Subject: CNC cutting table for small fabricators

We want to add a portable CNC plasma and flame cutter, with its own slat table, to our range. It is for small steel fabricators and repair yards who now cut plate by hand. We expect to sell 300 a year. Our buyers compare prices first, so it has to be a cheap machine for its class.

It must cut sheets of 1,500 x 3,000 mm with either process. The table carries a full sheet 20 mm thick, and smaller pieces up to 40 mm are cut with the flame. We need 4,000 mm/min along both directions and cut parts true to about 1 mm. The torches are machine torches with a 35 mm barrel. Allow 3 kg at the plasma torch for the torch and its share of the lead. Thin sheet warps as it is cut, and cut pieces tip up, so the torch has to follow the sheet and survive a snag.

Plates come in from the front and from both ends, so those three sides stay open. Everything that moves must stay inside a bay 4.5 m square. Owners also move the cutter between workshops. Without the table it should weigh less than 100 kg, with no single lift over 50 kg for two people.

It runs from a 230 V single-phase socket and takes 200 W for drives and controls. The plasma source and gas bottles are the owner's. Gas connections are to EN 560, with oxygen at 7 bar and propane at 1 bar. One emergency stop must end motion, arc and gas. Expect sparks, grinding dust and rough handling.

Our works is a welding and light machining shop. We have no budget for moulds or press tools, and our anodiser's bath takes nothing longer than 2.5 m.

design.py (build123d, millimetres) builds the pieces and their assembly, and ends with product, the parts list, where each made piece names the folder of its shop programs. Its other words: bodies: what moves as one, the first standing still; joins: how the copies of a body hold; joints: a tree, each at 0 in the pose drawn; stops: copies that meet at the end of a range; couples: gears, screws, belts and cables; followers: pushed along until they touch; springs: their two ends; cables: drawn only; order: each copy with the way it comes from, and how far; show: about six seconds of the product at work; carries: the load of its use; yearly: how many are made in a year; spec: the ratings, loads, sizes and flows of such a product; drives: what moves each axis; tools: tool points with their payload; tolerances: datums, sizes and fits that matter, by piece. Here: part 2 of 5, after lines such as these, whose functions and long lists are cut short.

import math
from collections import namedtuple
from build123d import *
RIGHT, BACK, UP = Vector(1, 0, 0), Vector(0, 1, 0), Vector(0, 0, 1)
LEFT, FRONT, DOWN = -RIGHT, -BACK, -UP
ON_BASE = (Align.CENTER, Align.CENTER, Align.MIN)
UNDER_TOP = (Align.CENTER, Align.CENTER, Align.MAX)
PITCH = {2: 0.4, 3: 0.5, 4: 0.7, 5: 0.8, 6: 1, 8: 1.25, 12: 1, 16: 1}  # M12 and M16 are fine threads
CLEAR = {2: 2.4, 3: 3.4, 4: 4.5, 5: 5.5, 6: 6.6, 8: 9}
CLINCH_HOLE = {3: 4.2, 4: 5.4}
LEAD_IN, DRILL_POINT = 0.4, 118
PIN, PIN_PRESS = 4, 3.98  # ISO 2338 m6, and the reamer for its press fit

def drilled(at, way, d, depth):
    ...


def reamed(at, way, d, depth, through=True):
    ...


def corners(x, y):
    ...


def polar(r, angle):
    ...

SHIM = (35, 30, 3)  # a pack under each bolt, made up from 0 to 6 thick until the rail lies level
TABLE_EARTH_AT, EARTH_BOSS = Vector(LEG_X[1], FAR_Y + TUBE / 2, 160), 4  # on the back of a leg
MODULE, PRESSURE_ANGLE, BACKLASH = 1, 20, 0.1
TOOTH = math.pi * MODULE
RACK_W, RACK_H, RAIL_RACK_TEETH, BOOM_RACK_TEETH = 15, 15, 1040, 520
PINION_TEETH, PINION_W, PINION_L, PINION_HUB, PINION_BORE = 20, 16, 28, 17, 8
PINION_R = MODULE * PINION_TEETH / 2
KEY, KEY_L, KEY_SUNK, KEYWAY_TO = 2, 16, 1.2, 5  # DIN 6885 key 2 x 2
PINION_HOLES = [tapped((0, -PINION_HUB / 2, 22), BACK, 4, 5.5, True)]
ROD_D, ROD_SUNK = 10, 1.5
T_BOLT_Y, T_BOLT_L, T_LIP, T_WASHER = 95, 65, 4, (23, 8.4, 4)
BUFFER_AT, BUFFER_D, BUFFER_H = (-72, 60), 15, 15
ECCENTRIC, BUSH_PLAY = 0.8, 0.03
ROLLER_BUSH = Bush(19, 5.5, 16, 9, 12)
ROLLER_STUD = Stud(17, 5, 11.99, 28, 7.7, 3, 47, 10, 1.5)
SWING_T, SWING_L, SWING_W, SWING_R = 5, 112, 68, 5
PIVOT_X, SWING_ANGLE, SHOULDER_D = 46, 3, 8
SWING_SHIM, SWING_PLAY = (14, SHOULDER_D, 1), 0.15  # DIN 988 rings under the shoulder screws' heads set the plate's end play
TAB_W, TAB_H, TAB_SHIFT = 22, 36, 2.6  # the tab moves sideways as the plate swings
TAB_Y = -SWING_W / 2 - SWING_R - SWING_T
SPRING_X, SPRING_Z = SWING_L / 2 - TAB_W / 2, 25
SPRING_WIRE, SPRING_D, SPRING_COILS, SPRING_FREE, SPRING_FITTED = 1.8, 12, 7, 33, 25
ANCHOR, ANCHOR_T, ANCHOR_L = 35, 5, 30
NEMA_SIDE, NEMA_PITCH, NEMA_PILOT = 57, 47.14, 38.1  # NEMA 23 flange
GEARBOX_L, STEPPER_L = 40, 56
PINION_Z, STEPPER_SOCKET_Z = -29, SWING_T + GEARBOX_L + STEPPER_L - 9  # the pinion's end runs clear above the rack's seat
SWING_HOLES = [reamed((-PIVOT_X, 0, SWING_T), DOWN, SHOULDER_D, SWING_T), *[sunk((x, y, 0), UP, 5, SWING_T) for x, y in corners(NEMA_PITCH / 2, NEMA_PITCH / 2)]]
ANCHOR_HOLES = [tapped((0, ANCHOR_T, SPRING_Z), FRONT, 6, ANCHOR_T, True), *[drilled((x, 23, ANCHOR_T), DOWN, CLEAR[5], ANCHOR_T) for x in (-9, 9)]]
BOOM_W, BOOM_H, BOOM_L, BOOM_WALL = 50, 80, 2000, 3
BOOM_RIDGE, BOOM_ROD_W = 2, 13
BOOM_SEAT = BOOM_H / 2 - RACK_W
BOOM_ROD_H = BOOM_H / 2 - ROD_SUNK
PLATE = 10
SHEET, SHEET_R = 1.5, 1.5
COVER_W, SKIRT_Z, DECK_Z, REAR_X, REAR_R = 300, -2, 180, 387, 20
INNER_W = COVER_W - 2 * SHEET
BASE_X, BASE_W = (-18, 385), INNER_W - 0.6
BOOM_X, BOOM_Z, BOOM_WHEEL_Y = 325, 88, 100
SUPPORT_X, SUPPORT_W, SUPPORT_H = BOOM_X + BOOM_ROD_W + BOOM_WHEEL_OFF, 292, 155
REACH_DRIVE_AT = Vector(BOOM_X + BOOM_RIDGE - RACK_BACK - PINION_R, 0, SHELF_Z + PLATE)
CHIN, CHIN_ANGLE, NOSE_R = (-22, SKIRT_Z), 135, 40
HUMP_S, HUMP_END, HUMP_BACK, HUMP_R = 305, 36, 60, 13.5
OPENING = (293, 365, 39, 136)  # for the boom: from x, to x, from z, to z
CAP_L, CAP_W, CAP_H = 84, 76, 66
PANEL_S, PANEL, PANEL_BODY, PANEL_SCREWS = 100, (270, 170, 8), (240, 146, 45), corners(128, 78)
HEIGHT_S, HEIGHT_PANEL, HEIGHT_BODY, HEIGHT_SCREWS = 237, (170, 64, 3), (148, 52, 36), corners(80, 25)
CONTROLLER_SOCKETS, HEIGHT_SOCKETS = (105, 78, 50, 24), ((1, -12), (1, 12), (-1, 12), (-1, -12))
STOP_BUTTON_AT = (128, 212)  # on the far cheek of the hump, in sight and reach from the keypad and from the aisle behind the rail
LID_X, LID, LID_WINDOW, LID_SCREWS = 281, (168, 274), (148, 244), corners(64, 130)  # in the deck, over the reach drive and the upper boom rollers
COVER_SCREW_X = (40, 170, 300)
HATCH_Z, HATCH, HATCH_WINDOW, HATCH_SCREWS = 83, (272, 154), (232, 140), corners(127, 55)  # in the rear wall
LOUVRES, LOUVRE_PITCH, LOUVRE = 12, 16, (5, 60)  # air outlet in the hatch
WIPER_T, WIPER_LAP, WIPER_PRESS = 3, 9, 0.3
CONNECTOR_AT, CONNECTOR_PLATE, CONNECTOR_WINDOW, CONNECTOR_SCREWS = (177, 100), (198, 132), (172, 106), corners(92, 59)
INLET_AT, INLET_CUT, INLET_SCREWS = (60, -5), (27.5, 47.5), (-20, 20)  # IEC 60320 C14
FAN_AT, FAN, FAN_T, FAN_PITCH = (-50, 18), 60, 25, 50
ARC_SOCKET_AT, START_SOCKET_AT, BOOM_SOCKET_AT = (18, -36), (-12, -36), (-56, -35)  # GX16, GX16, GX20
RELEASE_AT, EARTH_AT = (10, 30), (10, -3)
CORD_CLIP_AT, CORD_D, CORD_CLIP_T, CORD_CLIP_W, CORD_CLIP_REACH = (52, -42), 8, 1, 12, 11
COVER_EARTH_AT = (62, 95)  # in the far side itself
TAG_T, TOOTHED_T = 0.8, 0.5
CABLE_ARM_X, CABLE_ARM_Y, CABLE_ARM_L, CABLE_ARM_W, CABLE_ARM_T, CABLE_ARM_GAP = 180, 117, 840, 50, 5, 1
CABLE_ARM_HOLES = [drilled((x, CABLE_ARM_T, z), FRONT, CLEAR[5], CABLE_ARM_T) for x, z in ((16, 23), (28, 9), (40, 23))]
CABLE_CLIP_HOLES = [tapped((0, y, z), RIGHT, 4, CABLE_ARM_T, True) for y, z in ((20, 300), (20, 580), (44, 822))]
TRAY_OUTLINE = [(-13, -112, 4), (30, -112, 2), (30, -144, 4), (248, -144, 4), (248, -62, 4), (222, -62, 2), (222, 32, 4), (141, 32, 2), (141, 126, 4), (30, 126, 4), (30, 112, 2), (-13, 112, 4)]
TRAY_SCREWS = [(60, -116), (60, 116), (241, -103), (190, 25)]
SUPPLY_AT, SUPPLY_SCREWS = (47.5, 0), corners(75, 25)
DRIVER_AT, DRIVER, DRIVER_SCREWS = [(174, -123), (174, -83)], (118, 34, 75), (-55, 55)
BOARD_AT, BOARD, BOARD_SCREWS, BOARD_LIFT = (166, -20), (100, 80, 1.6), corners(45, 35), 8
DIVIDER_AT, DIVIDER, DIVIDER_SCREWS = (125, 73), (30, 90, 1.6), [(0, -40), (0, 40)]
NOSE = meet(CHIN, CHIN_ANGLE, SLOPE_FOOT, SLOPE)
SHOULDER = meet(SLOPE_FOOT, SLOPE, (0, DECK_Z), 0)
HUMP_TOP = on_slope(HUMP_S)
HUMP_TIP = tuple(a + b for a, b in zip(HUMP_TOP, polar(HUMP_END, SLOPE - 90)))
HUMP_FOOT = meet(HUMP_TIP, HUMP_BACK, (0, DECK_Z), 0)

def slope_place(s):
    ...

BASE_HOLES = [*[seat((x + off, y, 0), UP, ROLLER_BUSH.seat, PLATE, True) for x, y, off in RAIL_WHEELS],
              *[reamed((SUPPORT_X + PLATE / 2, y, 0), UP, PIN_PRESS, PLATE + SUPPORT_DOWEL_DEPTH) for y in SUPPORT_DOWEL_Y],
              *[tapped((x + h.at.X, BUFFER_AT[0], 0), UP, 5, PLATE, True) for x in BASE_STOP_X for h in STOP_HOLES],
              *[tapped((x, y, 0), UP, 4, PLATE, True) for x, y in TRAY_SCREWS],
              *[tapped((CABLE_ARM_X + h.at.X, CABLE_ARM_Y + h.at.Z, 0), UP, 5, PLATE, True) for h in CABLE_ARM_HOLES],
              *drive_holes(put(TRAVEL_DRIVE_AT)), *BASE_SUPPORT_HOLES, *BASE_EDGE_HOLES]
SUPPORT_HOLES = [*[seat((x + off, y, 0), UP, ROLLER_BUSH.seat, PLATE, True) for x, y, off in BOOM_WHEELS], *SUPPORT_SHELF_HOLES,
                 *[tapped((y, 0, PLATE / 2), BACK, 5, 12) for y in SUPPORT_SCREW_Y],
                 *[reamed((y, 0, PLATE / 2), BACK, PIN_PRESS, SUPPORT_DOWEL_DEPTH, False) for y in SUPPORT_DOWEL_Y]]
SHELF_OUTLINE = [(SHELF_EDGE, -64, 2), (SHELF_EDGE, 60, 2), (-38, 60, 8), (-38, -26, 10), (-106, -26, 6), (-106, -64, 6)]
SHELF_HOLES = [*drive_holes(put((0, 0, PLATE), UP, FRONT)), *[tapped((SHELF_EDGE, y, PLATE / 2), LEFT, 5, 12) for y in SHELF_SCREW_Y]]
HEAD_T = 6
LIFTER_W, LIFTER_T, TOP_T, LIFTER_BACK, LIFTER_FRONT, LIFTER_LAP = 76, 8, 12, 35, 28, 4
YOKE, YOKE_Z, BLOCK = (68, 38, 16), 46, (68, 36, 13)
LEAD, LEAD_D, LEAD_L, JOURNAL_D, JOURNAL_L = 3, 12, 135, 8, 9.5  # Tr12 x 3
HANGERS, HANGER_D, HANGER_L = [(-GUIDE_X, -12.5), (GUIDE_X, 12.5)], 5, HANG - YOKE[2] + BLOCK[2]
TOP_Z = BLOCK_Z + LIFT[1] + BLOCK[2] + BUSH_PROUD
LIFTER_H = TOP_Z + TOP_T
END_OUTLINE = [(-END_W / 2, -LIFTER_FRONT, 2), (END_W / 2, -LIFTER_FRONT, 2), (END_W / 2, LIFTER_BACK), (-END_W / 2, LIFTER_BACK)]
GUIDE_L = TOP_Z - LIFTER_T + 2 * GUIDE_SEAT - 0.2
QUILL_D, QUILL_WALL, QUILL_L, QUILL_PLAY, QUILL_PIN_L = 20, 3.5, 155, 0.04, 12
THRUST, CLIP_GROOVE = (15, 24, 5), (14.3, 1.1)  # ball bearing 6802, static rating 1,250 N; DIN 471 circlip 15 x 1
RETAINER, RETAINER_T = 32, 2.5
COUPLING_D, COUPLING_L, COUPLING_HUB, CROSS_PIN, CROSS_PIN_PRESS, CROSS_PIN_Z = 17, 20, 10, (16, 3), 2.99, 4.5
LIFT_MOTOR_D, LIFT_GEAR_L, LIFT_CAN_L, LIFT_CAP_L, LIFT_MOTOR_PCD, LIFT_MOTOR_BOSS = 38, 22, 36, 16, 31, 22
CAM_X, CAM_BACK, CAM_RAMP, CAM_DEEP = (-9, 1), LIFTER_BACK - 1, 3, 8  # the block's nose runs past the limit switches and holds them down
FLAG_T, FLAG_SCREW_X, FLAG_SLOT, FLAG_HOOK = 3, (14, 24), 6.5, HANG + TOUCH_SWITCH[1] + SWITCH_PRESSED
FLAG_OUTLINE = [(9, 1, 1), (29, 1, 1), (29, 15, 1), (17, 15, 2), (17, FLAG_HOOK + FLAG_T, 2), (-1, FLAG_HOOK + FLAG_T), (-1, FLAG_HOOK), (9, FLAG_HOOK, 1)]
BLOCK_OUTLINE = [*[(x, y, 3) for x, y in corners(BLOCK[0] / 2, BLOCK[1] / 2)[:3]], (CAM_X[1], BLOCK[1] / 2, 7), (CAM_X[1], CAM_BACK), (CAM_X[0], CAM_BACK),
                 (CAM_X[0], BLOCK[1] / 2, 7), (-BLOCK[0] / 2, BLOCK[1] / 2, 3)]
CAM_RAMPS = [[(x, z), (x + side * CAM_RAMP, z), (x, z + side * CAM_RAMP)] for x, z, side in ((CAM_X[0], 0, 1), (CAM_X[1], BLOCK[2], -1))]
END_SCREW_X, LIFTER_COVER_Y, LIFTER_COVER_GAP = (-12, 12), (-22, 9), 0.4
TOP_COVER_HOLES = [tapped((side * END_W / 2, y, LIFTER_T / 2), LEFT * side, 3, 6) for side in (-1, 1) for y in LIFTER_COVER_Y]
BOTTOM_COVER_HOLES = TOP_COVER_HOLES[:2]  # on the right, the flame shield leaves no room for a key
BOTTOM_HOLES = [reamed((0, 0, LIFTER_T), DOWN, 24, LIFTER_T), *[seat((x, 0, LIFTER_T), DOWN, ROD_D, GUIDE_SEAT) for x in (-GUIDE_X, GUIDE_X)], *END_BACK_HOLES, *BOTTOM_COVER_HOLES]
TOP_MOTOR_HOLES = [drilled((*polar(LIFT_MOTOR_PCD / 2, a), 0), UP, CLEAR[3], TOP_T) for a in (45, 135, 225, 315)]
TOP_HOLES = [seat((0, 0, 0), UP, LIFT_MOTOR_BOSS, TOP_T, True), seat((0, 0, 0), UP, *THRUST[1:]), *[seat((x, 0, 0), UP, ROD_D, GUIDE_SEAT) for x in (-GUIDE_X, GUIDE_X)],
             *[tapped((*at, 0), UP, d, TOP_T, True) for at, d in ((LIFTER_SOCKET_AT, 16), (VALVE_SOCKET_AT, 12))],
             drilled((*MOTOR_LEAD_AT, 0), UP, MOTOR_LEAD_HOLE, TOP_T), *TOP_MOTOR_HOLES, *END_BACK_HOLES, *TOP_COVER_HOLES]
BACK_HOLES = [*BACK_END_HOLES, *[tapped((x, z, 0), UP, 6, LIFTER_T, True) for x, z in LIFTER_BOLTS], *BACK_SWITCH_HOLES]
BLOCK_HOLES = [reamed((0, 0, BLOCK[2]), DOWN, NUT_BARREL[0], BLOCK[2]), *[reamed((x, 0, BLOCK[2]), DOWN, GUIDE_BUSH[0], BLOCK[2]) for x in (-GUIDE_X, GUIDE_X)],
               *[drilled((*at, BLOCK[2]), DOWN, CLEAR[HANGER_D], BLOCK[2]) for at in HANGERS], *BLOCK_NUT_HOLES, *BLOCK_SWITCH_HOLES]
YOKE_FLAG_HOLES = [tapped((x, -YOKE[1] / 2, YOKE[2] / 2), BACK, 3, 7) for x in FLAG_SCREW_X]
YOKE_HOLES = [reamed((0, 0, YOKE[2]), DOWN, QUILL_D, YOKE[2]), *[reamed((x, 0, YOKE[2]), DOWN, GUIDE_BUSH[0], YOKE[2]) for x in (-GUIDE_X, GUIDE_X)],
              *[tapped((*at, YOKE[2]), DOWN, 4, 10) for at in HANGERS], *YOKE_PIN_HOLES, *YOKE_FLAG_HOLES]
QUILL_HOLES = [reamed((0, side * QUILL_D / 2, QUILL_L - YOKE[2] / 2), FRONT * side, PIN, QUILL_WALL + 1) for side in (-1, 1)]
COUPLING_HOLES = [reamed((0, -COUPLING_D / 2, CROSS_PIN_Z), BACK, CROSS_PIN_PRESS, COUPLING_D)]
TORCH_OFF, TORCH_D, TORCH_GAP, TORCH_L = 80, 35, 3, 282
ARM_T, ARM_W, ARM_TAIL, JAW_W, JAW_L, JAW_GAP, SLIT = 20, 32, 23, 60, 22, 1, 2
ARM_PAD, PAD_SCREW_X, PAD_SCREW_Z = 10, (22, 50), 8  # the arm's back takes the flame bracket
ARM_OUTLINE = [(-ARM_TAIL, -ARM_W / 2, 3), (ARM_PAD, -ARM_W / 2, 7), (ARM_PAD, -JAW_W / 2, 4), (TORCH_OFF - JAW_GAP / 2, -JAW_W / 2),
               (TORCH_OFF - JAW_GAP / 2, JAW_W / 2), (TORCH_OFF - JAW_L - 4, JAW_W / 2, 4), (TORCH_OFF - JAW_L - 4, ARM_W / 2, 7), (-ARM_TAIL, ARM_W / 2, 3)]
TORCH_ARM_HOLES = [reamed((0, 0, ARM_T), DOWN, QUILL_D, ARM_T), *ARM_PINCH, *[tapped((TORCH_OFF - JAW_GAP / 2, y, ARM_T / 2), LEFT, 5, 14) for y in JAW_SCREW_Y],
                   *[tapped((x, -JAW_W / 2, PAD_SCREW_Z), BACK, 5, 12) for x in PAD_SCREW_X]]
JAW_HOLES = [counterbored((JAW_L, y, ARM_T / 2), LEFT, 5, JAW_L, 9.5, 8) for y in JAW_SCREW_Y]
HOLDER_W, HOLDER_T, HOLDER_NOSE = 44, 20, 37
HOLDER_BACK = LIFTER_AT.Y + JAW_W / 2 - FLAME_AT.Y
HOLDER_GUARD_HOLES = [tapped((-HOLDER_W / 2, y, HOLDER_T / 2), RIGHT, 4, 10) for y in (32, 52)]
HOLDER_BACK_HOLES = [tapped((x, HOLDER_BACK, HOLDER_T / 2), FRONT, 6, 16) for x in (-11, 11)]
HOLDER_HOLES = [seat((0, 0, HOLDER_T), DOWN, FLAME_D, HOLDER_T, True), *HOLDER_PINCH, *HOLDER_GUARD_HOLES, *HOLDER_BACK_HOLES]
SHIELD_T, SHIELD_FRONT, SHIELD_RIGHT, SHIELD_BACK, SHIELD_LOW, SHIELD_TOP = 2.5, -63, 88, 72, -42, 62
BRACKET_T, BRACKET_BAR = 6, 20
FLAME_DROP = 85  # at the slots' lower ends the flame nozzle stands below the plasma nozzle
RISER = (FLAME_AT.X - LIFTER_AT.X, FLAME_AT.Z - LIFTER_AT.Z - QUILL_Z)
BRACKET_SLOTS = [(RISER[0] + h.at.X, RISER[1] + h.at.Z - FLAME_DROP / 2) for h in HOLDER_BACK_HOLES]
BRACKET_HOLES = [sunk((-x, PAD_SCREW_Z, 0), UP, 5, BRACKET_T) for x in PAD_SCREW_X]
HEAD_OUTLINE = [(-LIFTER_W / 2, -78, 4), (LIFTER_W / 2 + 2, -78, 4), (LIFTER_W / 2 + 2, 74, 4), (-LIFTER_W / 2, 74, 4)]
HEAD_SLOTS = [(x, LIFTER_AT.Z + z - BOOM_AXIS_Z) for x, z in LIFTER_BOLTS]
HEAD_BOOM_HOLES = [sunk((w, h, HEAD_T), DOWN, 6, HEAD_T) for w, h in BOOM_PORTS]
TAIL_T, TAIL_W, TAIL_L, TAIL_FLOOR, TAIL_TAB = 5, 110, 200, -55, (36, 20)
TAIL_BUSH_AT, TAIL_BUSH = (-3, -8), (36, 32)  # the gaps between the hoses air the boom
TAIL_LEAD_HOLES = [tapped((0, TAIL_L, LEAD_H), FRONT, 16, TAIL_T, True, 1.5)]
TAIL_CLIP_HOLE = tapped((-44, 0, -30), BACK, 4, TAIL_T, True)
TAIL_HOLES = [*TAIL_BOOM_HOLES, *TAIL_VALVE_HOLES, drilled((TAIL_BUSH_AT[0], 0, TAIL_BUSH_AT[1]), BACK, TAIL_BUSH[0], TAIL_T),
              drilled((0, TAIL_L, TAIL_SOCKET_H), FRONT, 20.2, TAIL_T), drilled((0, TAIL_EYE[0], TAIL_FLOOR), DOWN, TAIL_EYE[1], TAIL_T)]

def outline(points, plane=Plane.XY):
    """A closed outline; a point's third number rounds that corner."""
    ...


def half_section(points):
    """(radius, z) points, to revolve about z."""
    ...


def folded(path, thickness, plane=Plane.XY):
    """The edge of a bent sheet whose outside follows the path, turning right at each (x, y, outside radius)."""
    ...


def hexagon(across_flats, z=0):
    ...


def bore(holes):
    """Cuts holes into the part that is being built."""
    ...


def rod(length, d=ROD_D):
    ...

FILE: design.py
def make_head_plate():
    with BuildPart() as plate:
        with BuildSketch():
            add(outline(HEAD_OUTLINE))
            with Locations(HEAD_SLOTS):
                SlotOverall(10, CLEAR[6], rotation=90, mode=Mode.SUBTRACT)  # to set the lifter upright
        extrude(amount=HEAD_T)
        bore(HEAD_BOOM_HOLES)
    return plate.part


def make_tail_plate(holes=(*TAIL_HOLES, *TAIL_LEAD_HOLES, TAIL_CLIP_HOLE)):
    """A flange that holds the boom's rods in, a floor for the shut-off valves, and a tab for the lead's coupling and the cable's socket."""
    under, bend, w = TAIL_FLOOR - TAIL_T, 2 * TAIL_T, TAIL_W / 2
    with BuildPart() as plate:
        extrude(folded([(TAIL_L, TAIL_TAB[1]), (TAIL_L, under, bend), (0, under, bend), (0, BOOM_H / 2)], TAIL_T, Plane.YZ), w, both=True)
        for side in (-1, 1):
            extrude(outline([(side * BOOM_W / 2, BOOM_H / 2), (side * w, BOOM_H / 2), (side * w, -BOOM_H / 4)], Plane.XZ), TAIL_T, dir=BACK, mode=Mode.SUBTRACT)
            with Locations((side * w, TAIL_L, 0)):
                Box(TAIL_W - TAIL_TAB[0], 2 * bend, 2 * TAIL_W, mode=Mode.SUBTRACT)
        bore(holes)
    return plate.part


# ================================================================ guide rollers
def stud(size):
    """z = 0 under the head; the far end is threaded."""
    r, thread, end = size.d / 2, size.thread / 2, size.journal + size.relief
    journal = [(r, size.journal - LEAD_IN), (r - LEAD_IN, size.journal)] if r > thread else [(r, size.journal)]
    with BuildPart() as part:
        revolve(half_section([(0, 0), (r, 0), *journal, (size.neck / 2, size.journal), (size.neck / 2, end), (thread, end), (thread, size.length - 1), (thread - 1, size.length), (0, size.length)]), Axis.Z)
        extrude(hexagon(size.flats), -size.head)
    return part.part


def make_roller_stud():
    return stud(ROLLER_STUD)


def bush_holes(size, off_centre):
    return [reamed((-off_centre, 0, -size.collar), UP, size.bore, size.collar + size.spigot)]


def bush(size, off_centre):
    with BuildPart() as part:
        extrude(hexagon(size.flats), -size.collar)
        Cylinder((size.seat - BUSH_PLAY) / 2, size.spigot, align=ON_BASE)
        chamfer(part.edges().group_by(Axis.Z)[-1], LEAD_IN)
        bore(bush_holes(size, off_centre))
    return part.part


def make_roller_bush():
    return bush(ROLLER_BUSH, 0)


def make_roller_eccentric():
    return bush(ROLLER_BUSH, ECCENTRIC)


def ring(outside, inside, length):
    with BuildPart() as part:
        with BuildSketch():
            Circle(outside / 2)
            Circle(inside / 2, mode=Mode.SUBTRACT)
        extrude(amount=length)
    return part.part


# ================================================================ carriage frame and drives
def make_base():
    with BuildPart() as base:
        with BuildSketch():
            with Locations((sum(BASE_X) / 2, 0)):
                RectangleRounded(BASE_X[1] - BASE_X[0], BASE_W, 6)
        extrude(amount=PLATE)
        bore(BASE_HOLES)
    return base.part


def make_boom_support():
    """Stands on its edge y = 0; the wheels are on the side z = 0."""
    w = SUPPORT_W / 2
    with BuildPart() as support:
        extrude(outline([(-w, 0), (w, 0), (w, SUPPORT_H, 12), (-w, SUPPORT_H, 12)]), PLATE)
        bore(SUPPORT_HOLES)
    return support.part


def make_motor_shelf():
    with BuildPart() as shelf:
        extrude(outline(SHELF_OUTLINE), PLATE)
        bore(SHELF_HOLES)
    return shelf.part


def make_cable_arm():
    """A length of equal angle; the face y = 0 lies under the base, and the boom cable runs along the face x = 0."""
    w, t = CABLE_ARM_W, CABLE_ARM_T
    with BuildPart() as arm:
        extrude(outline([(0, 0), (w, 0), (w, t), (t, t), (t, w), (0, w)]), CABLE_ARM_L)
        bore(CABLE_ARM_HOLES + CABLE_CLIP_HOLES)
    return arm.part


def make_swing_plate():
    """Carries a motor. A nut behind the tab sets the depth of mesh; wound in, it frees the pinion."""
    x, y = SWING_L / 2, SWING_W / 2
    throw = math.ceil(polar(2 * PIVOT_X, SWING_ANGLE)[1])
    with BuildPart() as plate:
        with BuildSketch():
            add(outline([(-x, -y, 6), (x, -y), (x, y, 6), (-x, y, 6)]))
            Circle(NEMA_PILOT / 2 + 0.15, mode=Mode.SUBTRACT)
            with Locations((PIVOT_X, throw / 2)):
                SlotOverall(throw + SHOULDER_D + 3, SHOULDER_D + 0.4, rotation=90, mode=Mode.SUBTRACT)
        extrude(amount=SWING_T)
        extrude(folded([(0, 0), (TAB_Y, 0, SWING_R + SWING_T), (TAB_Y, TAB_H)], SWING_T, Plane.YZ.offset(x - TAB_W)).split(Plane.XZ.offset(y), Keep.TOP), TAB_W, dir=RIGHT)
        with BuildSketch(Plane.XZ.offset(-TAB_Y)):
            with Locations((SPRING_X + TAB_SHIFT / 2, SPRING_Z)):
                SlotCenterToCenter(TAB_SHIFT, CLEAR[6])
        extrude(amount=-SWING_T, mode=Mode.SUBTRACT)
        bore(SWING_HOLES)
    return plate.part


def make_spring_anchor():
    """A length of equal angle; the spring bears on the face y = 0."""
    with BuildPart() as anchor:
        extrude(outline([(0, 0), (ANCHOR, 0), (ANCHOR, ANCHOR_T), (ANCHOR_T, ANCHOR_T), (ANCHOR_T, ANCHOR), (0, ANCHOR)], Plane.YZ), ANCHOR_L / 2, both=True)
        bore(ANCHOR_HOLES)
    return anchor.part


def make_mesh_spring():
    return ring(SPRING_D, SPRING_D - 2 * SPRING_WIRE, SPRING_FITTED)


def gear_outline():
    base = PINION_R * math.cos(math.radians(PRESSURE_ANGLE))
    root, tip = PINION_R - 1.25 * MODULE, PINION_R + MODULE
    involute = lambda r: math.degrees(math.tan(math.acos(base / r)) - math.acos(base / r))
    half = lambda r: math.degrees((TOOTH / 2 - BACKLASH) / 2 / PINION_R) + involute(PINION_R) - involute(r)
    radii = [base + (tip - base) * (k / 5) ** 2 for k in range(6)]
    with BuildSketch() as gear:
        with BuildLine():
            for a in (k * 360 / PINION_TEETH for k in range(PINION_TEETH)):
                for side in (-1, 1):
                    Line(polar(root, a + side * half(base)), polar(base, a + side * half(base)))
                    Spline([polar(r, a + side * half(r)) for r in radii])
                ThreePointArc(polar(tip, a - half(tip)), polar(tip, a), polar(tip, a + half(tip)))
                ThreePointArc(polar(root, a + half(base)), polar(root, a + 180 / PINION_TEETH), polar(root, a + 360 / PINION_TEETH - half(base)))
        make_face()
    return gear.sketch


def make_pinion():
    teeth = gear_outline()
    with BuildPart() as pinion:
        extrude(teeth, PINION_W, dir=UP)
        Cylinder(PINION_HUB / 2, PINION_L, align=ON_BASE)
        bore([reamed((0, 0, PINION_L), DOWN, PINION_BORE, PINION_L), *PINION_HOLES])
        Box(KEYWAY_TO, KEY, PINION_L, align=(Align.MIN, Align.CENTER, Align.MIN), mode=Mode.SUBTRACT)
    return pinion.part


# ================================================================ carriage cover
def make_cover_front():
    """Chin, nose, sloped desk and hump in one sheet, in the carriage's frame."""
    edge = folded([CHIN, (*NOSE, NOSE_R), (*HUMP_TOP, HUMP_R), (*HUMP_TIP, HUMP_R), HUMP_FOOT], SHEET, Plane.XZ)
    with BuildPart() as front:
        extrude(edge, INNER_W / 2, both=True)
        for s, body, screws, d in ((PANEL_S, PANEL_BODY, PANEL_SCREWS, 4), (HEIGHT_S, HEIGHT_BODY, HEIGHT_SCREWS, 3)):
            with BuildSketch(Plane(slope_place(s))):
                RectangleRounded(body[0] + 1, body[1] + 1, 2)
                with Locations(screws):
                    Circle(CLINCH_HOLE[d] / 2)
            extrude(amount=-SHEET, mode=Mode.SUBTRACT)
    return front.part


def make_cover_deck():
    edge = folded([(HUMP_FOOT[0] - 8, DECK_Z), (REAR_X, DECK_Z, REAR_R), (REAR_X, SKIRT_Z)], SHEET, Plane.XZ)
    with BuildPart() as deck:
        extrude(edge, INNER_W / 2, both=True)
        with BuildSketch(Plane.XY.offset(DECK_Z)):
            with Locations((LID_X, 0)):
                RectangleRounded(*LID_WINDOW, 6)
                with Locations(LID_SCREWS):
                    Circle(CLINCH_HOLE[4] / 2)
        extrude(amount=-SHEET, mode=Mode.SUBTRACT)
        with BuildSketch(Plane.YZ.offset(REAR_X)):
            with Locations((0, HATCH_Z)):
                RectangleRounded(*HATCH_WINDOW, 6)
                with Locations(HATCH_SCREWS):
                    Circle(CLINCH_HOLE[4] / 2)
        extrude(amount=-SHEET, mode=Mode.SUBTRACT)
    return deck.part


def make_lid():
    """Carries the motor cap. With it off and the boom in place, a spanner reaches the mesh nut and the upper rollers' studs and eccentrics, and a hand the plugs."""
    with BuildPart() as lid:
        with BuildSketch():
            RectangleRounded(*LID, 6)
            with Locations(LID_SCREWS):
                Circle(CLEAR[4] / 2, mode=Mode.SUBTRACT)
            with Locations((REACH_DRIVE_AT.X - LID_X, 0)):
                RectangleRounded(CAP_L - 2 * SHEET - 2, CAP_W - 2 * SHEET - 2, 3, mode=Mode.SUBTRACT)
        extrude(amount=SHEET)
    return lid.part


def make_hatch():
    with BuildPart() as hatch:
        with BuildSketch():
            RectangleRounded(*HATCH, 4)
            with Locations(HATCH_SCREWS):
                Circle(CLEAR[4] / 2, mode=Mode.SUBTRACT)
            with GridLocations(LOUVRE_PITCH, 0, LOUVRES, 1):
                SlotOverall(LOUVRE[1], LOUVRE[0], rotation=90, mode=Mode.SUBTRACT)
        extrude(amount=SHEET)
    return hatch.part


def cover_side(window):
    x0, x1, z0, z1 = OPENING
    with BuildPart() as side:
        with BuildSketch():
            add(outline([CHIN, (*NOSE, NOSE_R), SHOULDER, (REAR_X, DECK_Z, REAR_R), (REAR_X, SKIRT_Z)]))
            with Locations(((x0 + x1) / 2, (z0 + z1) / 2)):
                RectangleRounded(x1 - x0, z1 - z0, 3, mode=Mode.SUBTRACT)
            with Locations([(x, PLATE / 2) for x in COVER_SCREW_X]):
                Circle(CLEAR[4] / 2, mode=Mode.SUBTRACT)
            if window:
                with Locations(CONNECTOR_AT):
                    RectangleRounded(*CONNECTOR_WINDOW, 4, mode=Mode.SUBTRACT)
                    with Locations(CONNECTOR_SCREWS):
                        Circle(CLINCH_HOLE[4] / 2, mode=Mode.SUBTRACT)
                with Locations(COVER_EARTH_AT):
                    Circle(4 / 2, mode=Mode.SUBTRACT)
                with Locations((CABLE_ARM_X + CABLE_ARM_W / 2, SKIRT_Z)):
                    RectangleRounded(CABLE_ARM_W + 2 * CABLE_ARM_GAP, 2 * (CABLE_ARM_GAP - SKIRT_Z), CABLE_ARM_GAP, mode=Mode.SUBTRACT)  # notch for the cable arm
        extrude(amount=SHEET)
    return side.part


def make_near_side():
    return cover_side(window=False)


def make_far_side():
    return cover_side(window=True)


def make_hump_side():
    with BuildPart() as side:
        extrude(outline([SHOULDER, (*HUMP_TOP, HUMP_R), (*HUMP_TIP, HUMP_R), HUMP_FOOT]), SHEET)
    return side.part


def make_button_side():
    with BuildPart() as side:
        add(make_hump_side())
        bore([drilled((*STOP_BUTTON_AT, 0), UP, 22.3, SHEET)])  # IEC 60947-5-1 hole
    return side.part


def make_motor_cap():
    """An upturned tray, welded at its corners."""
    bend = SHEET + SHEET_R
    with BuildPart() as cap:
        for plane, span, width in ((Plane.XZ, CAP_L, CAP_W), (Plane.YZ, CAP_W, CAP_L)):
            extrude(folded([(-span / 2, 0), (-span / 2, CAP_H, bend), (span / 2, CAP_H, bend), (span / 2, 0)], SHEET, plane), width / 2 - bend, both=True)
            with BuildSketch(plane):
                with GridLocations(span - SHEET, 0, 2, 1):
                    Rectangle(SHEET, CAP_H - bend, align=(Align.CENTER, Align.MIN))
            extrude(amount=width / 2 - SHEET - 0.1, both=True)
    return cap.part


def fan_slots():
    with BuildSketch() as slots:
        for y in range(-24, 25, 8):
            with Locations((0, y)):
                SlotOverall(2 * round(math.sqrt(28**2 - y**2)), 5)
    return slots.sketch


def make_connector_plate():
    air_inlet = fan_slots()
    with BuildPart() as plate:
        with BuildSketch():
            RectangleRounded(*CONNECTOR_PLATE, 4)
            with Locations(CONNECTOR_SCREWS):
                Circle(CLEAR[4] / 2, mode=Mode.SUBTRACT)
            with Locations(INLET_AT):
                RectangleRounded(*INLET_CUT, 1, mode=Mode.SUBTRACT)
                with Locations([(x, 0) for x in INLET_SCREWS]):
                    Circle(CLEAR[3] / 2, mode=Mode.SUBTRACT)
            with Locations(FAN_AT):
                with Locations(corners(FAN_PITCH / 2, FAN_PITCH / 2)):
                    Circle(CLEAR[4] / 2, mode=Mode.SUBTRACT)
                add(air_inlet, mode=Mode.SUBTRACT)
            for at, d in ((ARC_SOCKET_AT, 16.2), (START_SOCKET_AT, 16.2), (BOOM_SOCKET_AT, 20.2), (RELEASE_AT, 12.2), (EARTH_AT, 4), (CORD_CLIP_AT, CLINCH_HOLE[4])):
                with Locations(at):
                    Circle(d / 2, mode=Mode.SUBTRACT)
        extrude(amount=SHEET)
    return plate.part


def make_wiper():
    """Felt that presses on three sides of the boom and clears the rack, in the boom's section; the stop blocks pass on the fourth."""
    w, h, seat_h = BOOM_W / 2 - WIPER_PRESS, BOOM_H / 2 - WIPER_PRESS, BOOM_SEAT - WIPER_PRESS
    x0, z0, z1 = OPENING[0] - BOOM_X - WIPER_LAP, OPENING[2] - BOOM_Z - WIPER_LAP, OPENING[3] - BOOM_Z + WIPER_LAP
    rack = BOOM_RIDGE - RACK_H - 0.5
    with BuildPart() as wiper:
        with BuildSketch():
            add(outline([(x0, z0, 4), (w, z0), (w, -h), (-w, -h), (-w, seat_h), (rack, seat_h), (rack, h + 1), (BOOM_RIDGE + 1, h + 1), (BOOM_RIDGE + 1, h), (w, h), (w, z1), (x0, z1, 4)]))
            with Locations((BOOM_ROD_W, -BOOM_ROD_H), (BOOM_ROD_W, BOOM_ROD_H)):
                Circle(ROD_D / 2 - WIPER_PRESS, mode=Mode.SUBTRACT)
        extrude(amount=WIPER_T)
    return wiper.part


def make_tray():
    with BuildPart() as tray:
        with BuildSketch():
            add(outline(TRAY_OUTLINE))
            with Locations(TRAY_SCREWS + [(SUPPLY_AT[0] + y, x) for x, y in SUPPLY_SCREWS]):
                Circle(CLEAR[4] / 2, mode=Mode.SUBTRACT)
            with Locations(DRIVER_AT), Locations([(x, 0) for x in DRIVER_SCREWS]):
                Circle(CLINCH_HOLE[4] / 2, mode=Mode.SUBTRACT)
            for at, screws in ((BOARD_AT, BOARD_SCREWS), (DIVIDER_AT, DIVIDER_SCREWS)):
                with Locations(at), Locations(screws):
                    Circle(CLINCH_HOLE[3] / 2, mode=Mode.SUBTRACT)
        extrude(amount=SHEET)
    return tray.part


def bare_board(size, screws):
    with BuildPart() as board:
        with BuildSketch():
            Rectangle(*size[:2])
            with Locations(screws):
                Circle(3.2 / 2, mode=Mode.SUBTRACT)
        extrude(amount=size[2])
    return board.part


def make_relay_board():
    return bare_board(BOARD, BOARD_SCREWS)


def make_divider_board():
    return bare_board(DIVIDER, DIVIDER_SCREWS)


# ================================================================ lifter and torch holders
def make_lifter_back():
    """y runs up the lifter; z = 0 is its rear."""
    with BuildPart() as back:
        with BuildSketch():
            with Locations((0, LIFTER_H / 2)):
                RectangleRounded(LIFTER_W, LIFTER_H + 2 * LIFTER_LAP, 3)
        extrude(amount=LIFTER_T)
        bore(BACK_HOLES)
    return back.part


def make_lifter_bottom():
    with BuildPart() as plate:
        extrude(outline(END_OUTLINE), LIFTER_T)
        bore(BOTTOM_HOLES)
    return plate.part


def make_lifter_top():
    with BuildPart() as plate:
        extrude(outline(END_OUTLINE), TOP_T)
        bore(TOP_HOLES)
    return plate.part


def make_bearing_retainer():
    with BuildPart() as retainer:
        with BuildSketch():
            RectangleRounded(RETAINER, RETAINER, 4)
            Circle(LIFT_MOTOR_BOSS / 2, mode=Mode.SUBTRACT)
        extrude(amount=RETAINER_T)
        bore(TOP_MOTOR_HOLES)
    return retainer.part


def make_coupling():
    """Pinned to the lead screw, it takes the thrust into its ball bearing, by a shoulder and a circlip. The motor's keyed shaft slides in it and only turns it."""
    r, seat_r, groove = COUPLING_D / 2, THRUST[0] / 2, COUPLING_HUB + THRUST[2]
    with BuildPart() as coupling:
        revolve(half_section([(0, 0), (r, 0), (r, COUPLING_HUB), (seat_r, COUPLING_HUB), (seat_r, groove), (CLIP_GROOVE[0] / 2, groove), (CLIP_GROOVE[0] / 2, groove + CLIP_GROOVE[1]),
                              (seat_r, groove + CLIP_GROOVE[1]), (seat_r, COUPLING_L - LEAD_IN), (seat_r - LEAD_IN, COUPLING_L), (0, COUPLING_L)]), Axis.Z)
        bore([reamed((0, 0, COUPLING_L), DOWN, JOURNAL_D, COUPLING_L), *COUPLING_HOLES])
        Box(KEYWAY_TO, KEY, COUPLING_L, align=(Align.MIN, Align.CENTER, Align.MIN), mode=Mode.SUBTRACT)
    return coupling.part


def make_lifter_rod():
    return rod(GUIDE_L)


def make_lifter_block():
    with BuildPart() as block:
        extrude(outline(BLOCK_OUTLINE), BLOCK[2])
        for ramp in CAM_RAMPS:
            extrude(outline(ramp, Plane.XZ.offset(-CAM_BACK)), CAM_DEEP, dir=FRONT, mode=Mode.SUBTRACT)
        bore(BLOCK_HOLES)
    return block.part


def make_lifter_yoke():
    """Its two bushes, 48 apart, keep the torch from turning."""
    with BuildPart() as yoke:
        with BuildSketch():
            RectangleRounded(*YOKE[:2], 3)
        extrude(amount=YOKE[2])
        bore(YOKE_HOLES)
    return yoke.part

def make_trip_flag():
    """Set by its slots to hold the touch switch down while the torch hangs. Lifted 0.7, it lets the switch go, and 7 of the float are left to stop in."""
    with BuildPart() as flag:
        with BuildSketch():
            add(outline(FLAG_OUTLINE))
            with Locations([(h.at.X, h.at.Z) for h in YOKE_FLAG_HOLES]):
                SlotOverall(FLAG_SLOT, CLEAR[3], rotation=90, mode=Mode.SUBTRACT)
        extrude(amount=FLAG_T)
    return flag.part


def make_lifter_tube():
    with BuildPart() as tube:
        add(ring(QUILL_D - QUILL_PLAY, QUILL_D - 2 * QUILL_WALL, QUILL_L))
        chamfer(tube.edges().filter_by(GeomType.CIRCLE).group_by(SortBy.RADIUS)[-1], LEAD_IN)
        bore(QUILL_HOLES)
    return tube.part


def make_lifter_cover():
    w, front, bend = LIFTER_W / 2, -LIFTER_FRONT - LIFTER_COVER_GAP - SHEET, SHEET + SHEET_R
    with BuildPart() as cover:
        extrude(folded([(w, LIFTER_BACK - 0.2), (w, front, bend), (-w, front, bend), (-w, LIFTER_BACK - 0.2)], SHEET), LIFTER_H)
        bore([drilled(h.at + UP * z, -h.way, CLEAR[3] + 0.2, SHEET) for holes, z in ((BOTTOM_COVER_HOLES, 0), (TOP_COVER_HOLES, TOP_Z)) for h in holes])
    return cover.part


def torch_arm_outline():
    with BuildSketch() as sketch:
        add(outline(ARM_OUTLINE))
        with Locations((TORCH_OFF, 0)):
            Circle(TORCH_D / 2, mode=Mode.SUBTRACT)
    return sketch.face()


def make_torch_arm():
    """A slit collar on the lifter's tube at the origin, and half of the torch clamp along x.

    With 2 N m on its pinch screw the collar slips at about 12 N m, so that a snag of 150 N swings the torches aside, as far as the lifter lets the flame holder go.
    """
    blank = torch_arm_outline()
    with BuildPart() as arm:
        extrude(blank, ARM_T, dir=UP)
        bore(TORCH_ARM_HOLES)
        Box(ARM_TAIL, SLIT, ARM_T, align=(Align.MAX, Align.CENTER, Align.MIN), mode=Mode.SUBTRACT)
    return arm.part


def torch_jaw_outline():
    with BuildSketch() as sketch:
        add(outline([(JAW_GAP / 2, -JAW_W / 2), (JAW_L, -JAW_W / 2, 1), (JAW_L, -14, 7), (JAW_L + 4, -8, 7), (JAW_L + 4, 8, 7), (JAW_L, 14, 7), (JAW_L, JAW_W / 2, 1), (JAW_GAP / 2, JAW_W / 2)]))
        Circle(TORCH_D / 2, mode=Mode.SUBTRACT)
    return sketch.face()


def make_torch_jaw():
    blank = torch_jaw_outline()
    with BuildPart() as jaw:
        extrude(blank, ARM_T, dir=UP)
        bore(JAW_HOLES)
    return jaw.part


def make_flame_bracket():
    """z = 0 is its rear. The holder's two screws clamp it anywhere along the slots, whose ends set the torch upright."""
    left, right, top = RISER[0] - HOLDER_W / 2, RISER[0] + HOLDER_W / 2, RISER[1] + HOLDER_T
    end, low, high = -PAD_SCREW_X[1] - BRACKET_BAR / 2, PAD_SCREW_Z - BRACKET_BAR / 2, PAD_SCREW_Z + BRACKET_BAR / 2
    with BuildPart() as bracket:
        with BuildSketch():
            add(outline([(end, low, 3), (left + 5, low, 10), (right, high + 5, 10), (right, top, 4), (left, top, 4), (left, high, 4), (end, high, 3)]))
            with Locations(BRACKET_SLOTS):
                SlotOverall(FLAME_DROP + HOLDER_BACK_HOLES[0].d, CLEAR[6], rotation=90, mode=Mode.SUBTRACT)
        extrude(amount=BRACKET_T)
        bore(BRACKET_HOLES)
    return bracket.part


HOLDER_OUTLINE = [(-HOLDER_W / 2, -HOLDER_NOSE, 3), (HOLDER_W / 2, -HOLDER_NOSE, 3), (HOLDER_W / 2, HOLDER_BACK), (-HOLDER_W / 2, HOLDER_BACK)]


def make_flame_holder():
    with BuildPart() as holder:
        extrude(outline(HOLDER_OUTLINE), HOLDER_T)
        bore(HOLDER_HOLES)
        Box(SLIT, HOLDER_NOSE, HOLDER_T, align=(Align.CENTER, Align.MAX, Align.MIN), mode=Mode.SUBTRACT)
    return holder.part


def make_flame_shield():
    """A sheet bent round the flame torch, in the frame of its holder."""
    left = -HOLDER_W / 2 - SHIELD_T
    top, low = SHIELD_TOP, SHIELD_LOW
    with BuildPart() as shield:
        extrude(folded([(SHIELD_RIGHT, SHIELD_FRONT), (left, SHIELD_FRONT, 2 * SHIELD_T), (left, SHIELD_BACK)], SHIELD_T, Plane.XY.offset(low)), top - low)
        extrude(outline([(-12, top), (34, top - 22), (SHIELD_RIGHT, low + 14), (SHIELD_RIGHT, top)], Plane.XZ.offset(-SHIELD_FRONT)), -SHIELD_T, mode=Mode.SUBTRACT)
        for cut in ([(-10, top), (15, HOLDER_T + 5), (SHIELD_BACK, HOLDER_T + 5), (SHIELD_BACK, top)], [(30, low), (SHIELD_BACK, low), (SHIELD_BACK, -5)]):
            extrude(outline(cut, Plane.YZ.offset(left)), SHIELD_T, mode=Mode.SUBTRACT)
        with BuildSketch(Plane.YZ.offset(left)):
            with Locations([(h.at.Y, h.at.Z) for h in HOLDER_GUARD_HOLES]):
                Circle(CLEAR[4] / 2)
        extrude(amount=SHIELD_T, mode=Mode.SUBTRACT)
    return shield.part


# ================================================================ standard parts
KEY_AF = {2: 1.5, 3: 2.5, 4: 3, 5: 4, 6: 5}
CAP_HEAD = {2: 3.8, 3: 5.5, 4: 7, 5: 8.5, 6: 10}
NUT = {3: (5.5, 2.4), 4: (7, 3.2), 5: (8, 4.7), 6: (10, 5.2), 8: (13, 6.8)}


def shank(d, length):
    return [(0, -length), (0.38 * d, -length), (d / 2, 0.12 * d - length)]


def cap_screw(d, length):
    r = CAP_HEAD[d] / 2
    with BuildPart() as screw:
        revolve(half_section([*shank(d, length), (d / 2, 0), (r, 0), (r, 0.9 * d), (r - 0.08 * d, d), (0, d)]), Axis.Z)
        extrude(hexagon(KEY_AF[d], d), -0.55 * d, mode=Mode.SUBTRACT)
    return screw.part


def sunk_screw(d, length):
    with BuildPart() as screw:
        revolve(half_section([*shank(d, length), (d / 2, -0.62 * d), (1.12 * d, 0), (0, 0)]), Axis.Z)
        extrude(hexagon(0.62 * d), -0.44 * d, mode=Mode.SUBTRACT)
    return screw.part


def button_screw(d, length):
    with BuildPart() as screw:
        revolve(half_section([*shank(d, length), (d / 2, 0), (0.95 * d, 0), (0.95 * d, 0.1 * d), (0.75 * d, 0.42 * d, 0.5 * d), (0.39 * d, 0.55 * d), (0, 0.55 * d)]), Axis.Z)
        extrude(hexagon(0.62 * d, 0.55 * d), -0.33 * d, mode=Mode.SUBTRACT)
    return screw.part


def set_screw(d, length):
    with BuildPart() as screw:
        revolve(half_section([*shank(d, length), (d / 2, 0), (0, 0)]), Axis.Z)
        extrude(hexagon(d / 2), -d / 2, mode=Mode.SUBTRACT)
    return screw.part


def hex_nut(d, across_flats, height):
    corner = across_flats / math.sqrt(3) + 0.01
    edge = min(0.12 * d, height / 5)
    with BuildPart() as nut:
        extrude(hexagon(across_flats), height)
        revolve(half_section([(d / 2, 0), (across_flats / 2 - 0.01, 0), (corner, edge), (corner, height - edge), (across_flats / 2 - 0.01, height), (d / 2, height)]), Axis.Z, mode=Mode.INTERSECT)
    return nut.part


def lock_nut(d):
    across_flats, height = NUT[d]
    top = height + max(1.8, 0.3 * d)
    with BuildPart() as nut:
        add(hex_nut(d, across_flats, height))
        revolve(half_section([(d / 2, height), (0.47 * across_flats, height), (0.4 * across_flats, top), (d / 2, top)]), Axis.Z)
    return nut.part


def make_flange_nut():
    """DIN 6923 M10; its teeth hold it while the stud is turned from below."""
    with BuildPart() as nut:
        add(hex_nut(10, 15, 10))
        revolve(half_section([(5, 0), (10.9, 0), (10.9, 1.5), (7.4, 3), (5, 3)]), Axis.Z)
    return nut.part


def make_mesh_bolt():
    with BuildPart() as bolt:
        revolve(half_section([*shank(6, 45), (3, 0), (0, 0)]), Axis.Z)
        extrude(hexagon(10), 4)
    return bolt.part


def roller_outer_ring(size):
    """With its seals; its gothic groove is drawn as one arc"""
    r, width, inside, seal = size.d / 2, size.width, size.inner / 2 + 0.25, size.seal / 2
    with BuildPart() as roller:
        with BuildSketch(Plane.XZ):
            add(outline([(inside, 0.6), (seal, 0.6), (seal, 0), (r, 0, 0.6), (r, width, 0.6), (seal, width), (seal, width - 0.6), (inside, width - 0.6)]))
            with Locations((size.reach, width / 2)):
                Circle(ROD_D / 2 + 0.01, mode=Mode.SUBTRACT)
        revolve(axis=Axis.Z)
    return roller.part


def roller_inner_ring(size):
    return ring(size.inner, ROLLER_BUSH.bore, size.width)


def make_bearing_outer_ring():
    """With its seals, which stand back from the faces."""
    r, width = THRUST[1] / 2, THRUST[2]
    with BuildPart() as outer:
        revolve(half_section([(9.25, 0.4), (10.6, 0.4), (10.6, 0), (r, 0, 0.3), (r, width, 0.3), (10.6, width), (10.6, width - 0.4), (9.25, width - 0.4)]), Axis.Z)
    return outer.part


def clinch_nut(d):
    body, height = {3: (6.3, 1.5), 4: (7.9, 2)}[d]
    with BuildPart() as nut:
        revolve(half_section([(d / 2, -0.9), (CLINCH_HOLE[d] / 2, -0.9), (CLINCH_HOLE[d] / 2, 0), (body / 2, 0), (body / 2, height), (d / 2, height)]), Axis.Z)
    return nut.part


def dowel(length, d=PIN):
    with BuildPart() as pin:
        Cylinder((d + 0.012) / 2, length, align=ON_BASE)  # m6
        chamfer(pin.edges().filter_by(GeomType.CIRCLE), 0.4)
    return pin.part


def standoff(length):
    """Male-female M4, 7 across flats, seated on z = 0."""
    undercut = 1.5 * PITCH[4]
    with BuildPart() as post:
        Cylinder(0.59 * 7, length, align=ON_BASE)
        chamfer(post.edges().filter_by(GeomType.CIRCLE), 0.08 * 7)
        with BuildSketch():
            RegularPolygon(7 / 2, 6, major_radius=False, rotation=30)
        extrude(amount=length, mode=Mode.INTERSECT)
        bore([drilled((0, 0, length), DOWN, 4, 6.5)])
        Cylinder(2 - 0.65 * PITCH[4], undercut, align=UNDER_TOP)
        with Locations((0, 0, -undercut)):
            Cylinder(2, 8 - undercut, align=UNDER_TOP)
        chamfer(post.edges().group_by(Axis.Z)[0], 0.6 * PITCH[4])
    return post.part


def make_t_bolt():
    with BuildPart() as bolt:
        Box(13, 13, 6, align=ON_BASE)
        revolve(half_section([*shank(8, T_BOLT_L), (4, 0), (0, 0)]), Axis.Z)
    return bolt.part


def make_shoulder_screw():
    top = SWING_T + SWING_PLAY + SWING_SHIM[2]
    with BuildPart() as screw:
        revolve(half_section([*shank(6, 9.5), (3, 0), (SHOULDER_D / 2 - 0.02, 0), (SHOULDER_D / 2 - 0.02, top), (6.5, top), (6.5, top + 5), (6, top + 5.5), (0, top + 5.5)]), Axis.Z)
        extrude(hexagon(4, top + 5.5), -3.3, mode=Mode.SUBTRACT)
    return screw.part


def make_hanger_screw():
    r = HANGER_D / 2 - 0.02
    with BuildPart() as screw:
        revolve(half_section([*shank(4, 8), (2, 0), (r, 0), (r, HANGER_L), (4.5, HANGER_L), (4.5, HANGER_L + 3.6), (4.1, HANGER_L + 4), (0, HANGER_L + 4)]), Axis.Z)
        extrude(hexagon(2.5, HANGER_L + 4), -2.4, mode=Mode.SUBTRACT)
    return screw.part


def make_circlip():
    with BuildPart() as clip:
        with BuildSketch():
            Circle(9)
            with Locations(polar(8.8, 255), polar(8.8, 285)):
                Circle(1.7)
                Circle(0.85, mode=Mode.SUBTRACT)
            Circle(CLIP_GROOVE[0] / 2 + 0.005, mode=Mode.SUBTRACT)
            Rectangle(1.5, THRUST[1], align=(Align.CENTER, Align.MAX), mode=Mode.SUBTRACT)
        extrude(amount=1)
    return clip.part


def parallel_key(length):
    """Lies in the shaft's frame."""
    with BuildPart() as key:
        with BuildSketch(Plane.YZ.offset(PINION_BORE / 2 - KEY_SUNK)):
            SlotOverall(length, KEY - 0.02, rotation=90)
        extrude(amount=KEY)
    return key.part


def make_buffer():
    with BuildPart() as buffer:
        revolve(half_section([*shank(4, 6), (2, 0), (BUFFER_D / 2, 0), (BUFFER_D / 2, BUFFER_H, 1.5), (0, BUFFER_H)]), Axis.Z)
    return buffer.part


def make_earth_tag():
    with BuildPart() as tag:
        with BuildSketch():
            Circle(4)
            Rectangle(4, 14, align=(Align.CENTER, Align.MAX))
            Circle(4.3 / 2, mode=Mode.SUBTRACT)
        extrude(amount=TAG_T)
        with Locations((0, -11, TAG_T)):
            Box(4, 6, 2.6, align=ON_BASE)  # crimp barrel
    return tag.part


def make_toothed_washer():
    with BuildPart() as washer:
        with BuildSketch():
            Circle(4)
            Circle(4.3 / 2, mode=Mode.SUBTRACT)
            with PolarLocations(4, 8):
                Rectangle(1.8, 1.2, mode=Mode.SUBTRACT)
        extrude(amount=TOOTHED_T)
    return washer.part


def make_table_earth_stud():
    with BuildPart() as part:
        revolve(half_section([(0, 0), (8, 0), (8, EARTH_BOSS), (4, EARTH_BOSS), (4, EARTH_BOSS + 15), (3, EARTH_BOSS + 16), (0, EARTH_BOSS + 16)]), Axis.Z)
    return part.part


def make_earth_lug():
    with BuildPart() as lug:
        with BuildSketch():
            Circle(8)
            Rectangle(7, 27, align=(Align.CENTER, Align.MAX))
            Circle(8.4 / 2, mode=Mode.SUBTRACT)
        extrude(amount=1.6)
        with Locations((0, -21, 1.6)):
            Box(7, 12, 5.4, align=ON_BASE)  # crimp barrel
    return lug.part


def grommet(inside, hole, wall):
    """The wall lies from z = 0 up."""
    r, neck, lip = inside / 2, hole / 2, hole / 2 + 2
    with BuildPart() as part:
        revolve(half_section([(r, -2), (lip, -2, 1), (lip, 0), (neck, 0), (neck, wall), (lip, wall), (lip, wall + 2, 1), (r, wall + 2)]), Axis.Z)
    return part.part


def make_tail_bush():
    """z = 0 under its rim."""
    outside, inside = (d / 2 for d in TAIL_BUSH)
    with BuildPart() as part:
        revolve(half_section([(inside, -TAIL_T), (outside - 0.5, -TAIL_T), (outside + 0.02, 1 - TAIL_T), (outside + 0.02, 0), (outside + 2, 0), (outside + 2, 2), (inside, 2, 1.5)]), Axis.Z)
    return part.part


def make_rail_shim():
    with BuildPart() as shim:
        with BuildSketch():
            RectangleRounded(*SHIM[:2], 3)
            with Locations((SHIM[0] / 2, 0)):
                SlotCenterToCenter(SHIM[0], CLEAR[8], mode=Mode.SUBTRACT)
        extrude(amount=SHIM[2])
    return shim.part


def make_cord_clip():
    """A band round the mains cord or the boom cable, with its two ends under the screw at the origin."""
    r, half = CORD_D / 2 + CORD_CLIP_T, CORD_CLIP_W / 2
    with BuildPart() as clip:
        with BuildSketch(Plane.XZ):
            add(outline([(-half, 0), (CORD_CLIP_REACH, 0), (CORD_CLIP_REACH, 2 * CORD_CLIP_T), (-half, 2 * CORD_CLIP_T)]))
            with Locations((CORD_CLIP_REACH, r)):
                Circle(r)
                Circle(CORD_D / 2, mode=Mode.SUBTRACT)
        extrude(amount=half, both=True)
        Hole(CLEAR[4] / 2)
    return clip.part


def make_lead_coupling():
    """Screws into the tail plate from outside: z = 0 on that face. The source's lead takes its outer thread."""
    with BuildPart() as coupling:
        revolve(half_section([(0, -TAIL_T - 20), (6.5, -TAIL_T - 20), (6.5, -TAIL_T - 2), (8, -TAIL_T - 2), (8, 21), (7, 22), (0, 22)]), Axis.Z)
        extrude(hexagon(19), 8)
        Hole(2.5)
    return coupling.part


# ================================================================ bought units
def motor_square(z, height):
    with BuildSketch(Plane.XY.offset(z)) as sketch:
        Rectangle(NEMA_SIDE, NEMA_SIDE)
        chamfer(sketch.vertices(), 3)
    return extrude(sketch.sketch, height)


def make_drive_gearbox():
    """Its flange lies on z = 0 and the shaft points down."""
    with BuildPart() as gearbox:
        motor_square(0, 10)
        Cylinder(26, GEARBOX_L, align=ON_BASE)
        motor_square(GEARBOX_L - 8, 8)
        Cylinder(NEMA_PILOT / 2, 2, align=UNDER_TOP)
        bore([drilled((0, 0, -2), UP, PINION_BORE + 0.1, 22), *[drilled((x, y, 0), UP, 5, 10) for x, y in corners(NEMA_PITCH / 2, NEMA_PITCH / 2)]])
    return gearbox.part


def make_drive_stepper():
    with BuildPart() as motor:
        motor_square(0, STEPPER_L)
        with Locations(corners(NEMA_SIDE / 2 - 2, NEMA_SIDE / 2 - 2)), Locations((0, 0, 5)):
            Cylinder(7, STEPPER_L, align=ON_BASE, mode=Mode.SUBTRACT)
        with Locations((0, -NEMA_SIDE / 2 - 3, STEPPER_L - 9)):
            Box(14, 6, 10)  # socket for its lead
    return motor.part


KEY_Z = 10  # middle of the key above the shaft's end


def make_drive_shaft():
    with BuildPart() as shaft:
        Cylinder(PINION_BORE / 2 - 0.01, SWING_T - PINION_Z + 20, align=ON_BASE)
        chamfer(shaft.edges().group_by(Axis.Z)[0], LEAD_IN)
        with BuildSketch(Plane.YZ.offset(PINION_BORE / 2 - KEY_SUNK)):
            with Locations((0, KEY_Z)):
                SlotOverall(KEY_L + 0.1, KEY, rotation=90)
        extrude(amount=KEY, mode=Mode.SUBTRACT)
    return shaft.part


def panel_case(bezel, body, screws, d):
    """A panel instrument: the bezel lies on z = 0, the body behind it."""
    with BuildPart() as case:
        with BuildSketch():
            RectangleRounded(*bezel[:2], 5)
        extrude(amount=bezel[2])
        chamfer(case.edges().group_by(Axis.Z)[-1], 1)
        with BuildSketch():
            RectangleRounded(*body[:2], 2)
        extrude(amount=-body[2])
        bore([drilled((x, y, 0), UP, CLEAR[d], bezel[2]) for x, y in screws])
    return case.part


SCREEN_AT, SCREEN = (-42, 27), (154, 86)  # 7 inches
USB_AT = (-107, -55)
HEIGHT_SCREEN_AT, HEIGHT_SCREEN = (-28, 9), (66, 28)


def make_controller():
    with BuildPart() as controller:
        add(panel_case(PANEL, PANEL_BODY, PANEL_SCREWS, 4))
        with Locations((*USB_AT, PANEL[2])):
            Cylinder(11, 6, align=ON_BASE)  # cap of the USB socket
        with Locations([(x, 0, -PANEL_BODY[2]) for x in CONTROLLER_SOCKETS]):
            Box(22, 10, 8, align=UNDER_TOP)  # D-sub sockets
    return controller.part


def make_controller_keypad():
    with BuildPart() as pad:
        with BuildSketch():
            RectangleRounded(PANEL[0] - 24, PANEL[1] - 8, 4)
            with Locations(SCREEN_AT):
                Rectangle(*SCREEN, mode=Mode.SUBTRACT)
            with Locations(USB_AT):
                Circle(11.5, mode=Mode.SUBTRACT)
        extrude(amount=1)
        with BuildSketch(Plane.XY.offset(1)):
            with Locations((82, 0)), GridLocations(19, 19, 4, 8):
                RectangleRounded(14, 14, 2)
            with Locations((-42, -32)), GridLocations(19, 0, 8, 1):
                Circle(6)
            with Locations((-23, -56)), GridLocations(19, 0, 6, 1):
                RectangleRounded(14, 14, 2)
        extrude(amount=1)
    return pad.part


def make_height_controller():
    with BuildPart() as controller:
        add(panel_case(HEIGHT_PANEL, HEIGHT_BODY, HEIGHT_SCREWS, 3))
        with Locations([(side * HEIGHT_BODY[0] / 2, y, -20) for side, y in HEIGHT_SOCKETS]):
            Box(10, 16, 10, mode=Mode.SUBTRACT)  # sockets
    return controller.part


def make_height_keypad():
    with BuildPart() as pad:
        with BuildSketch():
            RectangleRounded(HEIGHT_PANEL[0] - 20, HEIGHT_PANEL[1] - 4, 3)
            with Locations(HEIGHT_SCREEN_AT):
                Rectangle(*HEIGHT_SCREEN, mode=Mode.SUBTRACT)
        extrude(amount=1)
        with BuildSketch(Plane.XY.offset(1)):
            with Locations((42, 0)), GridLocations(18, 20, 3, 2):
                RectangleRounded(13, 13, 2)
            with Locations((-28, -17)), GridLocations(18, 0, 4, 1):
                Circle(4.5)
        extrude(amount=1)
    return pad.part


def screen(size):
    with BuildPart() as glass:
        Box(*size, 0.8, align=ON_BASE)
    return glass.part
